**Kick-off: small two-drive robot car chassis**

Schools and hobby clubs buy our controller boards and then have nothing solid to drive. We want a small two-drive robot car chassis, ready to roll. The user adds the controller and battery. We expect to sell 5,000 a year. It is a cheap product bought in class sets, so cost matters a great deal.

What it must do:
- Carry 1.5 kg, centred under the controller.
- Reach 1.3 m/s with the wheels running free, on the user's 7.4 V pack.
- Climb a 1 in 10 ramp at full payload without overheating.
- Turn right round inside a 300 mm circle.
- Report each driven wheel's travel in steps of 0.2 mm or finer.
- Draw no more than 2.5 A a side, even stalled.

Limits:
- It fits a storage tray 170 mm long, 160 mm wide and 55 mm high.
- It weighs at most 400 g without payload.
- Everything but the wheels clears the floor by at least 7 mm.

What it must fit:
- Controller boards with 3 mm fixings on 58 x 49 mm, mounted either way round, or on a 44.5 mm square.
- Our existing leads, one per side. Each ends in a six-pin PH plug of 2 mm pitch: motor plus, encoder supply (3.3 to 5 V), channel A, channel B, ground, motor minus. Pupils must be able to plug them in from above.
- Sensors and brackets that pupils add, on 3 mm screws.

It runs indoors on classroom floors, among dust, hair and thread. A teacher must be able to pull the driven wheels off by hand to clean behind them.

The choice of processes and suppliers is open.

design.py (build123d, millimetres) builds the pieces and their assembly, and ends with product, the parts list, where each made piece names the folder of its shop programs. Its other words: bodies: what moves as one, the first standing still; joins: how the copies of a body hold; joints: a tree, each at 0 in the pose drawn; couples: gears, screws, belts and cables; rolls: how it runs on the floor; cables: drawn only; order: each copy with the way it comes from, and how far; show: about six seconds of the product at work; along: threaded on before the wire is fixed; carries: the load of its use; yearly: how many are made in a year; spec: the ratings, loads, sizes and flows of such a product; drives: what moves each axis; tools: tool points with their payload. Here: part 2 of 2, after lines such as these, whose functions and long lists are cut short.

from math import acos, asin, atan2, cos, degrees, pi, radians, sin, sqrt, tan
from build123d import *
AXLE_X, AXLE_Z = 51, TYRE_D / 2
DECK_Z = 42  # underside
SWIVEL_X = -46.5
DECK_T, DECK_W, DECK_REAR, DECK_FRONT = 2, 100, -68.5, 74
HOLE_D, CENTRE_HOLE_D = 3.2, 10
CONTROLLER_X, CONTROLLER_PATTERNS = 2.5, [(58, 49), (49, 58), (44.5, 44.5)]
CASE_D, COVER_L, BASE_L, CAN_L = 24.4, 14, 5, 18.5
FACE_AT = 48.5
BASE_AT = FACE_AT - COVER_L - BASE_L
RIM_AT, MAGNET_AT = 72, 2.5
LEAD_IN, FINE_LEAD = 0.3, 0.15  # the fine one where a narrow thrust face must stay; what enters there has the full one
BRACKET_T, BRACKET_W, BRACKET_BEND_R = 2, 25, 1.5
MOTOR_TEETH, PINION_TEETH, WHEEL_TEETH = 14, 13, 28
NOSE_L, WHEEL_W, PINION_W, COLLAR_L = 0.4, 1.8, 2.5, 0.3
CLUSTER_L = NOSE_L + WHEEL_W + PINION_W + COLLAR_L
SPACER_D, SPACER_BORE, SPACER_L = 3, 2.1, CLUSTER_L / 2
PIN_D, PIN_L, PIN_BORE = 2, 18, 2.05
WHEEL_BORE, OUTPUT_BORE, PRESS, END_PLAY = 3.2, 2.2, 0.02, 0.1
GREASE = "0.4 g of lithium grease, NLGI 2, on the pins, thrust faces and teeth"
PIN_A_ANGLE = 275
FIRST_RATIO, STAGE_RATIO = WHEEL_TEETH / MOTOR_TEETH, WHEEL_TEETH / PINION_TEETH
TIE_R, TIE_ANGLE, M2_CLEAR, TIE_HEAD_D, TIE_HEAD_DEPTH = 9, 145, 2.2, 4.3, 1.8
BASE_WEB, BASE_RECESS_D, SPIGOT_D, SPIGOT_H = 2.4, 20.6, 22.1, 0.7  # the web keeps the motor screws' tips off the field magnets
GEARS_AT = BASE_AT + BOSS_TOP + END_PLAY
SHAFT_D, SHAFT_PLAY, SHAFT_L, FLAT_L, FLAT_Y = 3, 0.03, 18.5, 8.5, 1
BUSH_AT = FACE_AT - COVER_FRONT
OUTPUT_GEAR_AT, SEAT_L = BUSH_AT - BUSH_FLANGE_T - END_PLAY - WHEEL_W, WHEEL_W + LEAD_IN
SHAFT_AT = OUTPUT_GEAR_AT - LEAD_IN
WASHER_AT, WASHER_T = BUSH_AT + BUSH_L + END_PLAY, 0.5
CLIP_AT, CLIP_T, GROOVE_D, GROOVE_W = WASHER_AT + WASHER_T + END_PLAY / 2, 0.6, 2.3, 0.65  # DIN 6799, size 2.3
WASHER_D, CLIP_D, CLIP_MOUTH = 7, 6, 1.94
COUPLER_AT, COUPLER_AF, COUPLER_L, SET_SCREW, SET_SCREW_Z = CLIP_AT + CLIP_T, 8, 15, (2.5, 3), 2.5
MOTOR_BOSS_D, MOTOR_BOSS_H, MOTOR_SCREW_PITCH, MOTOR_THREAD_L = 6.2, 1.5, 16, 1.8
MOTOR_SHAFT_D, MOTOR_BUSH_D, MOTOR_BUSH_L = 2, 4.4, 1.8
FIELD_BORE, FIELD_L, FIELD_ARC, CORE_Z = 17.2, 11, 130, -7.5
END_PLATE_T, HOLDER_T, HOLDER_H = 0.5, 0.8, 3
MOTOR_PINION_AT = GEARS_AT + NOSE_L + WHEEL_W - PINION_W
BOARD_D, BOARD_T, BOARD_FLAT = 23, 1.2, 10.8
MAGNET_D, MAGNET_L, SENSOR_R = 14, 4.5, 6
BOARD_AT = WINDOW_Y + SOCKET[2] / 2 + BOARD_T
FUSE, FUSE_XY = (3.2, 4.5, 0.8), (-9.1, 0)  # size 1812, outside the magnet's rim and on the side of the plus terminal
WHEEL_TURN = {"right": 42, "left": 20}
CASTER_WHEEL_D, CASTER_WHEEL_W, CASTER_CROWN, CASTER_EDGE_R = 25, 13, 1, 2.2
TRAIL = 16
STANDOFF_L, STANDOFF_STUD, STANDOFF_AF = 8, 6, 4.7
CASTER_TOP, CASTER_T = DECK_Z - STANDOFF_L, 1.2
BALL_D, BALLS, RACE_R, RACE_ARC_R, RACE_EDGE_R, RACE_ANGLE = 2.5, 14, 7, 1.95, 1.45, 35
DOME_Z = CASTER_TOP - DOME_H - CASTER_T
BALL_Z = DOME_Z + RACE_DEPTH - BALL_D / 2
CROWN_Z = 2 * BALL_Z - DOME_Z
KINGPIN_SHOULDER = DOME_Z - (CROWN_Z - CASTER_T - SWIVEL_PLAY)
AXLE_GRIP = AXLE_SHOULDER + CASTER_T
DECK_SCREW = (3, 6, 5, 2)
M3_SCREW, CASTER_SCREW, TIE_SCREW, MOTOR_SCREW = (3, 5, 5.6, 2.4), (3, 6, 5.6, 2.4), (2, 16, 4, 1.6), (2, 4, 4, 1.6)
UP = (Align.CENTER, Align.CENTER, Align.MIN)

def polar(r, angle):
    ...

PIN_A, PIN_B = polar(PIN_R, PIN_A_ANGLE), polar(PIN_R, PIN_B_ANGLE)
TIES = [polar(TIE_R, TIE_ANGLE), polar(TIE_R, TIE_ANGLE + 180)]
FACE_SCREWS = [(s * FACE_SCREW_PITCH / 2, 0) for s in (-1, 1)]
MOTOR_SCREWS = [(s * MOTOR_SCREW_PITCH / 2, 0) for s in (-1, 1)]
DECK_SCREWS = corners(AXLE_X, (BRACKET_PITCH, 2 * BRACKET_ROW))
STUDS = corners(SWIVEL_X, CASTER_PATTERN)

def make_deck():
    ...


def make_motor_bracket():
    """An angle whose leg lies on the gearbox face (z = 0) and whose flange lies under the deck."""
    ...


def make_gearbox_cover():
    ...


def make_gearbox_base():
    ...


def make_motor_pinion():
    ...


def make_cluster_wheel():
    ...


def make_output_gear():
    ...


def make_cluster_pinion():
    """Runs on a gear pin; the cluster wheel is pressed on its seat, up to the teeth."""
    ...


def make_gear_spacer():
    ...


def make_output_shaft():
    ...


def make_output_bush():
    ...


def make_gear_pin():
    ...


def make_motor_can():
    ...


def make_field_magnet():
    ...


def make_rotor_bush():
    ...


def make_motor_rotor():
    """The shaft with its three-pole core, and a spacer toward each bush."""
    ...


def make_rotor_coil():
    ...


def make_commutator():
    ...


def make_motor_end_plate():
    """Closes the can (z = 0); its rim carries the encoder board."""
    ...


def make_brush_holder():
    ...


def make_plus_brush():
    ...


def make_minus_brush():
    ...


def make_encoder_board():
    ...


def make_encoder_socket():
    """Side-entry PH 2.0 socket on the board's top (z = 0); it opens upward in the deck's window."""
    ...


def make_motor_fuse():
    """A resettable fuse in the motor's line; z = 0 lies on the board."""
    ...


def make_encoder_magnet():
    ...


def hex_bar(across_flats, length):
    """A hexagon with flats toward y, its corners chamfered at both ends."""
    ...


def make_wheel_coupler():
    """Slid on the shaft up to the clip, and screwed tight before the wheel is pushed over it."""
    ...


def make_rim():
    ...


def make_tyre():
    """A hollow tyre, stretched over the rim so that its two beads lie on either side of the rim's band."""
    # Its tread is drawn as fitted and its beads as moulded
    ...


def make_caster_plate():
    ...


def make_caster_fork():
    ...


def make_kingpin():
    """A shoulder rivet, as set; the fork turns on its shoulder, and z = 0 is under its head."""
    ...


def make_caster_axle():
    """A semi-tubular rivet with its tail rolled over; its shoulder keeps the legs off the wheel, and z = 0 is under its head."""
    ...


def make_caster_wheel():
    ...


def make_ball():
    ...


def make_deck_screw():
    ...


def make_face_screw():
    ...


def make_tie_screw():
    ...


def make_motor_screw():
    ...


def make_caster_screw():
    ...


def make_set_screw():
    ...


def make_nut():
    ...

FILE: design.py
def make_standoff():
    """Its body hangs under z = 0, and its stud stands above."""
    bar = hex_bar(STANDOFF_AF, STANDOFF_L)
    with BuildPart() as standoff:
        with Locations((0, 0, -STANDOFF_L)):
            add(bar)
            Cylinder(M3_SCREW[0] / 2, STANDOFF_STUD, align=UP, mode=Mode.SUBTRACT)
        Cylinder(M3_SCREW[0] / 2, STANDOFF_STUD, align=UP)
        chamfer(standoff.edges().group_by(Axis.Z)[-1], LEAD_IN)
    return standoff.part


def make_shaft_washer():
    with BuildPart() as washer:
        Cylinder(WASHER_D / 2, WASHER_T, align=UP)
        Hole(HOLE_D / 2)
    return washer.part


def make_shaft_clip():
    with BuildPart() as clip:
        with BuildSketch():
            Circle(CLIP_D / 2)
            Circle(GROOVE_D / 2, mode=Mode.SUBTRACT)
            Polygon((0, -CLIP_MOUTH / 2), (GROOVE_D / 2, -CLIP_MOUTH / 2), (CLIP_D / 2, -GROOVE_D / 2 - LEAD_IN), (CLIP_D / 2, GROOVE_D / 2 + LEAD_IN),
                    (GROOVE_D / 2, CLIP_MOUTH / 2), (0, CLIP_MOUTH / 2), align=None, mode=Mode.SUBTRACT)
            with PolarLocations(GROOVE_D / 2, 2, 120, 240):
                Circle(GROOVE_D / 3, mode=Mode.SUBTRACT)
        extrude(amount=CLIP_T)
    return clip.part


# ---------------------------------------------------------------- assembly

OUTWARD = {"right": -1, "left": 1}
DRIVE = {name: Plane((AXLE_X, 0, AXLE_Z), x_dir=(-s, 0, 0), z_dir=(0, s, 0)) for name, s in OUTWARD.items()}


def on_drives(z, spots=((0, 0),), turn=0):
    """Places in both drives, the right one first."""
    return [drive.location * Pos(x, y, z) * Rot(0, 0, turn) for drive in DRIVE.values() for x, y in spots]


def on_wheels(z):
    return [DRIVE[name].location * Pos(0, 0, z) * Rot(0, 0, turn) for name, turn in WHEEL_TURN.items()]


def bearing_of(a, b):
    return degrees(atan2(b[1] - a[1], b[0] - a[0]))


# Each cluster: its pin, its place along the pin, the axis that drives it and the axis that it drives
CLUSTERS = [(PIN_A, GEARS_AT, (0, 0), PIN_B), (PIN_B, GEARS_AT + SPACER_L + END_PLAY / 2, PIN_A, PIN_A), (PIN_A, GEARS_AT + CLUSTER_L + END_PLAY, PIN_B, (0, 0))]
GAP_TURN = 180 / WHEEL_TEETH

if __name__ == "__main__":
    deck, bracket, deck_screw, face_screw = make_deck(), make_motor_bracket(), make_deck_screw(), make_face_screw()
    cover, base, tie_screw, motor_screw = make_gearbox_cover(), make_gearbox_base(), make_tie_screw(), make_motor_screw()
    gear_pin, spacer, motor_pinion, output_gear = make_gear_pin(), make_gear_spacer(), make_motor_pinion(), make_output_gear()
    cluster_pinion, cluster_wheel = make_cluster_pinion(), make_cluster_wheel()
    shaft, bush, washer, clip = make_output_shaft(), make_output_bush(), make_shaft_washer(), make_shaft_clip()
    can, field_magnet, rotor_bush, end_plate = make_motor_can(), make_field_magnet(), make_rotor_bush(), make_motor_end_plate()
    holder, plus_brush, minus_brush = make_brush_holder(), make_plus_brush(), make_minus_brush()
    rotor, coil, commutator = make_motor_rotor(), make_rotor_coil(), make_commutator()
    board, socket, magnet = make_encoder_board(), make_encoder_socket(), make_encoder_magnet()
    motor_fuse = make_motor_fuse()
    coupler, set_screw, rim, tyre = make_wheel_coupler(), make_set_screw(), make_rim(), make_tyre()
    plate, fork, kingpin, ball = make_caster_plate(), make_caster_fork(), make_kingpin(), make_ball()
    axle, caster_wheel = make_caster_axle(), make_caster_wheel()
    standoff, nut, caster_screw = make_standoff(), make_nut(), make_caster_screw()

    can_end = BASE_AT - CAN_L
    caster_hub = Pos(SWIVEL_X - TRAIL, 0, CASTER_WHEEL_D / 2) * Rot(90, 0, 0)
    assembly = Compound(children=[
        Pos(0, 0, DECK_Z) * deck,  # Deck-1
        *[place * bracket for place in on_drives(FACE_AT)],  # Motor bracket
        *[Pos(x, y, DECK_Z + DECK_T) * deck_screw for x, y in DECK_SCREWS],  # Deck screw
        *[place * face_screw for place in on_drives(FACE_AT + BRACKET_T, FACE_SCREWS)],  # Face screw
        *[place * cover for place in on_drives(FACE_AT)],  # Gearbox cover
        *[place * base for place in on_drives(BASE_AT)],  # Gearbox base
        *[place * tie_screw for place in on_drives(FACE_AT - TIE_HEAD_DEPTH, TIES)],  # Tie screw
        *[place * motor_screw for place in on_drives(BASE_AT + BASE_WEB, MOTOR_SCREWS)],  # Motor screw
        *[place * gear_pin for place in on_drives(BASE_AT, [PIN_A, PIN_B])],  # Gear pin
        *[place * Pos(0, 0, z) * spacer for place in on_drives(GEARS_AT, [PIN_B]) for z in (0, SPACER_L + CLUSTER_L + END_PLAY)],  # Gear spacer
        *[place * Rot(180, 0, 0) * motor_pinion for place in on_drives(MOTOR_PINION_AT + PINION_W, turn=PIN_A_ANGLE)],  # Motor pinion
        *[place * Pos(*pin, z + NOSE_L) * Rot(0, 0, bearing_of(pin, driver) + GAP_TURN) * cluster_wheel for place in on_drives(0) for pin, z, driver, _ in CLUSTERS],  # Cluster wheel
        *[place * Pos(*pin, z) * Rot(0, 0, bearing_of(pin, driven)) * cluster_pinion for place in on_drives(0) for pin, z, _, driven in CLUSTERS],  # Cluster pinion
        *[place * output_gear for place in on_drives(OUTPUT_GEAR_AT, turn=PIN_A_ANGLE + GAP_TURN)],  # Output gear
        *[place * shaft for place in on_wheels(SHAFT_AT)],  # Output shaft
        *[place * bush for place in on_drives(BUSH_AT)],  # Output bush
        *[place * washer for place in on_drives(WASHER_AT)],  # Shaft washer
        *[place * clip for place in on_drives(CLIP_AT)],  # Shaft clip
        *[place * can for place in on_drives(BASE_AT)],  # Motor can
        *[place * Rot(0, 0, turn) * field_magnet for place in on_drives(BASE_AT + CORE_Z) for turn in (0, 180)],  # Field magnet
        *[place * Pos(0, 0, z) * rotor_bush for place in on_drives(0) for z in (BASE_AT + MOTOR_BOSS_H, can_end + END_PLATE_T + HOLDER_T)],  # Rotor bush
        *[place * end_plate for place in on_drives(can_end)],  # Motor end plate
        *[place * holder for place in on_drives(can_end + END_PLATE_T)],  # Brush holder
        *[place * plus_brush for place in on_drives(BASE_AT)],  # Plus brush
        *[place * minus_brush for place in on_drives(BASE_AT)],  # Minus brush
        *[place * rotor for place in on_drives(BASE_AT)],  # Motor rotor
        *[place * Rot(0, 0, turn) * coil for place in on_drives(BASE_AT + CORE_Z) for turn in (0, 120, 240)],  # Rotor coil
        *[place * commutator for place in on_drives(BASE_AT, turn=30)],  # Commutator
        *[place * Rot(0, 180, 0) * board for place in on_drives(BOARD_AT)],  # Encoder board
        *[place * Rot(0, 180, 0) * socket for place in on_drives(BOARD_AT - BOARD_T)],  # Encoder socket
        *[place * Rot(0, 180, 0) * motor_fuse for place in on_drives(BOARD_AT - BOARD_T, [FUSE_XY])],  # Motor fuse
        *[place * magnet for place in on_drives(MAGNET_AT)],  # Encoder magnet
        *[place * coupler for place in on_wheels(COUPLER_AT)],  # Wheel coupler
        *[place * Pos(0, FLAT_Y + SET_SCREW[1], SET_SCREW_Z) * Rot(-90, 0, 0) * set_screw for place in on_wheels(COUPLER_AT)],  # Set screw
        *[place * rim for place in on_wheels(RIM_AT)],  # Rim
        *[place * tyre for place in on_wheels(RIM_AT)],  # Tyre
        Pos(SWIVEL_X, 0, CASTER_TOP) * plate,  # Caster plate-1
        Pos(SWIVEL_X, 0, CROWN_Z) * fork,  # Caster fork-1
        Pos(SWIVEL_X, 0, DOME_Z - KINGPIN_SHOULDER) * kingpin,  # Kingpin-1
        *[Pos(SWIVEL_X, 0, BALL_Z) * Pos(*polar(RACE_R, k * 360 / BALLS)) * ball for k in range(BALLS)],  # Swivel ball
        caster_hub * Pos(0, 0, -AXLE_GRIP / 2) * axle,  # Caster axle-1
        caster_hub * caster_wheel,  # Caster wheel-1
        *[Pos(x, y, DECK_Z) * standoff for x, y in STUDS],  # Standoff
        *[Pos(x, y, DECK_Z + DECK_T) * nut for x, y in STUDS],  # Standoff nut
        *[Pos(x, y, CASTER_TOP - CASTER_T) * Rot(180, 0, 0) * caster_screw for x, y in STUDS],  # Caster screw
    ])


# ---------------------------------------------------------------- product

YEARLY, PAYLOAD_KG, TOP_SPEED = 5000, 1.5, 1300
MOTOR_VOLTS, STALL_AMPS, RATED_NM, STALL_NM = 7.4, 2, 0.04, 0.15
WHEEL_SPEED = round(degrees(TOP_SPEED / AXLE_Z))
MOTOR = "310 brushed DC motor 7.4 V 3.7 W, wound for at least 11500 rpm free, 2 A stalled, double shaft, end play 0.3 at most"
CASTER = "1 inch swivel caster, nylon wheel, greased ball race, holes 23 x 30, rated 10 kg"
MOTOR_FIXED = {"Motor can": 1, "Field magnet": 2, "Rotor bush": 2, "Motor end plate": 1, "Brush holder": 1, "Plus brush": 1, "Minus brush": 1}
MOTOR_TURNING = {"Motor rotor": 1, "Rotor coil": 3, "Commutator": 1}


def copies(name, count, drive=0):
    """The names of a piece's copies in one drive (0 right, 1 left)."""
    return [f"{name}-{drive * count + k + 1}" for k in range(count)]


def made(folder, material, finish, **more):
    return {"folder": folder, "material": material, "finish": finish, **more}


def motor_part(material, finish, grams, **more):
    return {"bought": MOTOR, "material": material, "finish": finish, "grams": grams, **more}


def caster_part(material, finish, grams):
    return {"bought": CASTER, "material": material, "finish": finish, "grams": grams}


def thread(male, d, start, end):
    return {"male": male, "d": d, "pitch": {2: 0.4, 3: 0.5}[d], "from": list(start), "to": list(end)}


def put(names, way=None, travel=None, **more):
    names = [names] if isinstance(names, str) else names
    return {"put": names, **({"from": list(way), "travel": travel} if way else {}), **more}


def drive_unit(k, side):
    """Bodies, joins, joints, gear meshes and order of assembly of one drive."""
    frame = DRIVE[side]
    out, inward = tuple(frame.z_dir), tuple(-frame.z_dir)

    def one(name):
        return f"{name}-{k + 1}"

    def hinge(name, spot, z):
        return {"name": name, "type": "hinge", "on": "chassis", "moves": name, "at": list(frame.from_local_coords((*spot, z))), "axis": [0, 1, 0]}

    wheel, rotor = f"{side} wheel", f"{side} rotor"
    clusters = [f"{side} cluster {n + 1}" for n in range(len(CLUSTERS))]
    wheels, pinions = copies("Cluster wheel", 3, k), copies("Cluster pinion", 3, k)
    pins, spacers = copies("Gear pin", 2, k), copies("Gear spacer", 2, k)
    fixed, turning = ([c for name, n in group.items() for c in copies(name, n, k)] for group in (MOTOR_FIXED, MOTOR_TURNING))
    bodies = {wheel: [one(n) for n in ("Output shaft", "Output gear", "Shaft washer", "Shaft clip", "Wheel coupler", "Set screw", "Rim", "Tyre")],
              rotor: turning + [one("Motor pinion"), one("Encoder magnet")],
              **{name: [w, p] for name, w, p in zip(clusters, wheels, pinions)}}
    joins = [[one(a), one(b), how] for a, b, how in [
        ("Output bush", "Gearbox cover", "press"), ("Output gear", "Output shaft", "press"), ("Shaft clip", "Output shaft", "snap"),
        ("Motor pinion", "Motor rotor", "press"), ("Encoder magnet", "Motor rotor", "press"),
        ("Encoder board", "Plus brush", "solder"), ("Encoder board", "Minus brush", "solder"), ("Encoder socket", "Encoder board", "solder"),
        ("Motor fuse", "Encoder board", "solder"),
        ("Rim", "Wheel coupler", "snap"), ("Tyre", "Rim", "press")]]
    joins += [[pin, one("Gearbox base"), "press"] for pin in pins] + [[w, p, "press"] for w, p in zip(wheels, pinions)]
    joints = [hinge(wheel, (0, 0), FACE_AT), hinge(rotor, (0, 0), BASE_AT + CORE_Z)]
    joints += [hinge(name, pin, z + CLUSTER_L / 2) for name, (pin, z, _, _) in zip(clusters, CLUSTERS)]
    couples = [{"follows": clusters[2], "drive": wheel, "ratio": -STAGE_RATIO, "between": [pinions[2], one("Output gear")]},
               {"follows": clusters[1], "drive": clusters[2], "ratio": -STAGE_RATIO, "between": [pinions[1], wheels[2]]},
               {"follows": clusters[0], "drive": clusters[1], "ratio": -STAGE_RATIO, "between": [pinions[0], wheels[1]]},
               {"follows": rotor, "drive": clusters[0], "ratio": -FIRST_RATIO, "between": [one("Motor pinion"), wheels[0]]}]
    drive = {"joint": wheel, "by": [one("Motor can"), one("Motor rotor")], "rated": RATED_NM, "peak": STALL_NM, "speed": WHEEL_SPEED, "brake": False}
    set_screw_way = frame.y_dir.rotate(Axis((0, 0, 0), out), WHEEL_TURN[side])
    order = [{"group": name, "steps": [put(p), put(w, inward, 5)]} for name, w, p in zip(clusters, wheels, pinions)]
    order += [
        # The pins are pressed down to the anvil on which the base lies
        {"group": f"{side} base", "steps": [put(one("Gearbox base")), put(pins, out, 10)]},
        {"group": f"{side} shaft", "steps": [put(one("Output shaft")), put(one("Output gear"), inward, 5)]},
        {"group": f"{side} cover", "steps": [
            put(one("Gearbox cover")), put(one("Output bush"), inward, 20), put(f"@{side} shaft", inward, 30),
            put(one("Shaft washer"), out, 15), put(one("Shaft clip"), -frame.x_dir, 10)]},
        {"group": f"{side} encoder", "steps": [put(one("Encoder board")), put(one("Motor fuse"), inward, 5), put(one("Encoder socket"), inward, 5)]},
        {"group": f"{side} drive", "steps": [
            # Pinion and magnet go on while both ends of the rotor's shaft are free: its far end stands on the anvil,
            # and the flat punch stops on its near end
            put(fixed + turning), put(one("Motor pinion"), out, 5), put(f"@{side} encoder", inward, 10), put(one("Encoder magnet"), inward, 6),
            put(f"@{side} base", out, 12), put(copies("Motor screw", 2, k), out, 20),
            put(spacers[0], out, 15), *[put(f"@{name}", out, 15) for name in clusters], put(spacers[1], out, 8),
            # The train is greased before the cover closes it
            put(f"@{side} cover", out, 16, grease=GREASE), put(copies("Tie screw", 2, k), out, 20),
            put(one("Motor bracket"), out, 40), put(copies("Face screw", 2, k), out, 15),
            put(one("Wheel coupler"), out, 12), put(one("Set screw"), set_screw_way, 6)]},
        {"group": f"{side} road wheel", "steps": [put(one("Rim")), put(one("Tyre"), out, 22)]}]
    wheel_on = put(f"@{side} road wheel", out, 15)
    return {"bodies": bodies, "joins": joins, "joints": joints, "couples": couples, "drive": drive, "order": order, "wheel_on": wheel_on}


UNITS = [drive_unit(k, side) for k, side in enumerate(DRIVE)]
ABOVE, BELOW = (0, 0, 1), (0, 0, -1)

product = {
    "name": "Mini two-drive robot car chassis",
    "yearly": YEARLY,
    "pieces": {
        "Deck": made("deck", "aluminium 5052-H32", "black paint"),
        "Motor bracket": made("motor_bracket", "steel DC01", "black paint"),
        "Gearbox cover": made("gearbox_cover", "zinc", "zinc"),
        "Gearbox base": made("gearbox_base", "zinc", "zinc"),
        "Motor pinion": made("motor_pinion", "brass C360", "brass"),
        "Cluster pinion": made("cluster_pinion", "alloy steel 42CrMo4", "steel"),
        "Cluster wheel": made("cluster_wheel", "alloy steel 42CrMo4", "steel"),
        "Output gear": made("output_gear", "alloy steel 42CrMo4", "steel"),
        "Output shaft": made("output_shaft", "stainless steel 420", "stainless steel"),
        "Gear spacer": made("gear_spacer", "brass C360", "brass"),
        "Encoder board": made("encoder_board", "FR4", "#17643c plastic"),
        "Wheel coupler": made("wheel_coupler", "brass C360", "brass"),
        "Rim": made("rim", "ABS", "silver paint", inside="black plastic"),
        "Tyre": made("tyre", "rubber NR", "black rubber"),
        "Caster plate": caster_part("steel", "zinc steel", 10.6),
        "Caster fork": caster_part("steel", "zinc steel", 8.7),
        "Kingpin": caster_part("steel", "zinc steel", 1.1),
        "Swivel ball": caster_part("steel", "chrome", 0.064),
        "Caster axle": caster_part("steel", "zinc steel", 2.9),
        "Caster wheel": caster_part("PA6", "#e6e2c0 plastic", 6.5),
        "Motor can": motor_part("steel", "zinc steel", 10.5, threads=[thread(False, 2, (x, y, 0), (x, y, -MOTOR_THREAD_L)) for x, y in MOTOR_SCREWS]),
        "Field magnet": motor_part("ferrite", "dark grey plastic", 3.6),
        "Rotor bush": motor_part("sintered bronze", "bronze", 0.15),
        "Motor end plate": motor_part("steel", "zinc steel", 1.8),
        "Brush holder": motor_part("PA6", "black plastic", 0.5),
        "Plus brush": motor_part("phosphor bronze", "tin", 0.1),
        "Minus brush": motor_part("phosphor bronze", "tin", 0.1),
        "Motor rotor": motor_part("steel", "steel", 7.8),
        "Rotor coil": motor_part("copper", "copper", 1),
        "Commutator": motor_part("copper", "copper", 0.2),
        "Encoder magnet": {"bought": f"encoder magnet disc {MAGNET_D} x {MOTOR_SHAFT_D} x {MAGNET_L}, 26 poles", "material": "bonded ferrite", "finish": "#2b2a27 plastic", "grams": 2.5},
        "Encoder socket": {"bought": "JST S6B-PH-K socket, black, 6 pins, 2 A", "material": "PA6", "finish": "black plastic", "grams": 0.4},
        "Motor fuse": {"bought": "resettable fuse, size 1812, holds 0.75 A, trips at 1.5 A, 0.45 ohm at most, for 12 V or more", "material": "FR4", "finish": "black plastic", "grams": 0.03},
        "Output bush": {"bought": "oiled sintered flanged bush 3 x 5 x 5", "material": "sintered bronze", "finish": "bronze", "grams": 0.5},
        "Gear pin": {"bought": f"hardened and ground oversize dowel pin {PIN_D + PRESS:g} x {PIN_L}", "material": "bearing steel 100Cr6", "finish": "steel", "grams": 0.44},
        "Shaft washer": {"bought": "ISO7089 M3"},
        "Shaft clip": {"bought": f"DIN6799 {GROOVE_D}"},
        "Deck screw": {"bought": "small-head pan screw M3 x 6, cross recess", "material": "steel", "finish": "blackened steel", "grams": 0.5,
                       "threads": [thread(True, 3, (0, 0, 0), (0, 0, -DECK_SCREW[1]))]},
        "Face screw": {"bought": "ISO7045 M3x5"},
        "Tie screw": {"bought": "ISO7045 M2x16"},
        "Motor screw": {"bought": "ISO7045 M2x4"},
        "Caster screw": {"bought": "ISO7045 M3x6"},
        "Set screw": {"bought": "ISO4026 M2.5x3"},
        "Standoff nut": {"bought": "ISO4032 M3", "finish": "blackened steel"},
        "Standoff": {"bought": "hexagon standoff M3 x 8 + 6, male-female", "material": "brass", "finish": "brass", "grams": 1.3,
                     "threads": [thread(True, 3, (0, 0, 0), (0, 0, STANDOFF_STUD)), thread(False, 3, (0, 0, -STANDOFF_L), (0, 0, STANDOFF_STUD - STANDOFF_L))]},
    },
    "bodies": {
        "chassis": ["Deck-1"],
        **{name: members for unit in UNITS for name, members in unit["bodies"].items()},
        "caster fork": ["Caster fork-1", "Caster axle-1", *copies("Swivel ball", BALLS)],
        "caster wheel": ["Caster wheel-1"],
    },
    "joins": [join for unit in UNITS for join in unit["joins"]],
    "joints": [joint for unit in UNITS for joint in unit["joints"]] + [
        {"name": "caster swivel", "type": "hinge", "on": "chassis", "moves": "caster fork", "at": [SWIVEL_X, 0, BALL_Z], "axis": [0, 0, 1]},
        {"name": "caster wheel", "type": "hinge", "on": "caster fork", "moves": "caster wheel", "at": [SWIVEL_X - TRAIL, 0, CASTER_WHEEL_D / 2], "axis": [0, 1, 0]}],
    "couples": [couple for unit in UNITS for couple in unit["couples"]],
    "drives": [unit["drive"] for unit in UNITS],
    "rolls": {"along": [1, 0, 0], "wheels": [["right wheel", "Tyre-1"], ["left wheel", "Tyre-2"], ["caster wheel", "Caster wheel-1"]]},
    "tools": [{"on": "Deck-1", "at": [CONTROLLER_X, 0, DECK_Z + DECK_T], "payload_kg": PAYLOAD_KG}],
    "carries": [{"on": ["Deck-1"], "newtons": round(9.81 * PAYLOAD_KG)}],
    # The chassis is sold without leads: the user's controller, with its cells, switch, fuse and stop, plugs into the two sockets.
    # Motor rail: 7.4 V from the user's H-bridges, 0.5 A rated and 2 A stalled a side; socket pins 1 and 6, board tracks, resettable fuse after pin 1, motor terminals.
    # Encoder rail: 3.3 to 5 V, 12 mA a side, on pins 2 and 5; two Hall latches give channels A and B on pins 3 and 4, 1,039 counts a turn.
    "cables": [],
    "order": [
        *[step for unit in UNITS for step in unit["order"]],
        {"group": "caster", "steps": [
            put(["Caster plate-1", "Kingpin-1", "Caster fork-1", "Caster axle-1", "Caster wheel-1", *copies("Swivel ball", BALLS)]),
            put(copies("Standoff", 4), ABOVE, 5), put(copies("Caster screw", 4), BELOW, 8)]},
        put("Deck-1"), put("@right drive", BELOW, 20), put(copies("Deck screw", 4)[::2], ABOVE, 10),
        put("@left drive", BELOW, 20), put(copies("Deck screw", 4)[1::2], ABOVE, 10),
        put("@caster", BELOW, 20), put(copies("Standoff nut", 4), ABOVE, 8),
        *[unit["wheel_on"] for unit in UNITS]],
    "show": [
        {"move": {"roll": 250}, "seconds": 2},
        {"move": {"roll": 200, "caster swivel": 180}, "seconds": 1},
        {"move": {"roll": -50}, "seconds": 2},
        {"move": {"roll": 0, "caster swivel": 360}, "seconds": 1}],
    "spec": {"grams": 330, "size": [None, 145, None], "volts": MOTOR_VOLTS,
             "loads": [{"on": "Deck-1", "newtons": round(9.81 * PAYLOAD_KG), "way": [0, 0, -1], "at": [CONTROLLER_X, CENTRE_HOLE_D, DECK_Z + DECK_T]},
                       *[{"joint": f"{side} wheel", "newton_metres": STALL_NM} for side in DRIVE]]},
}
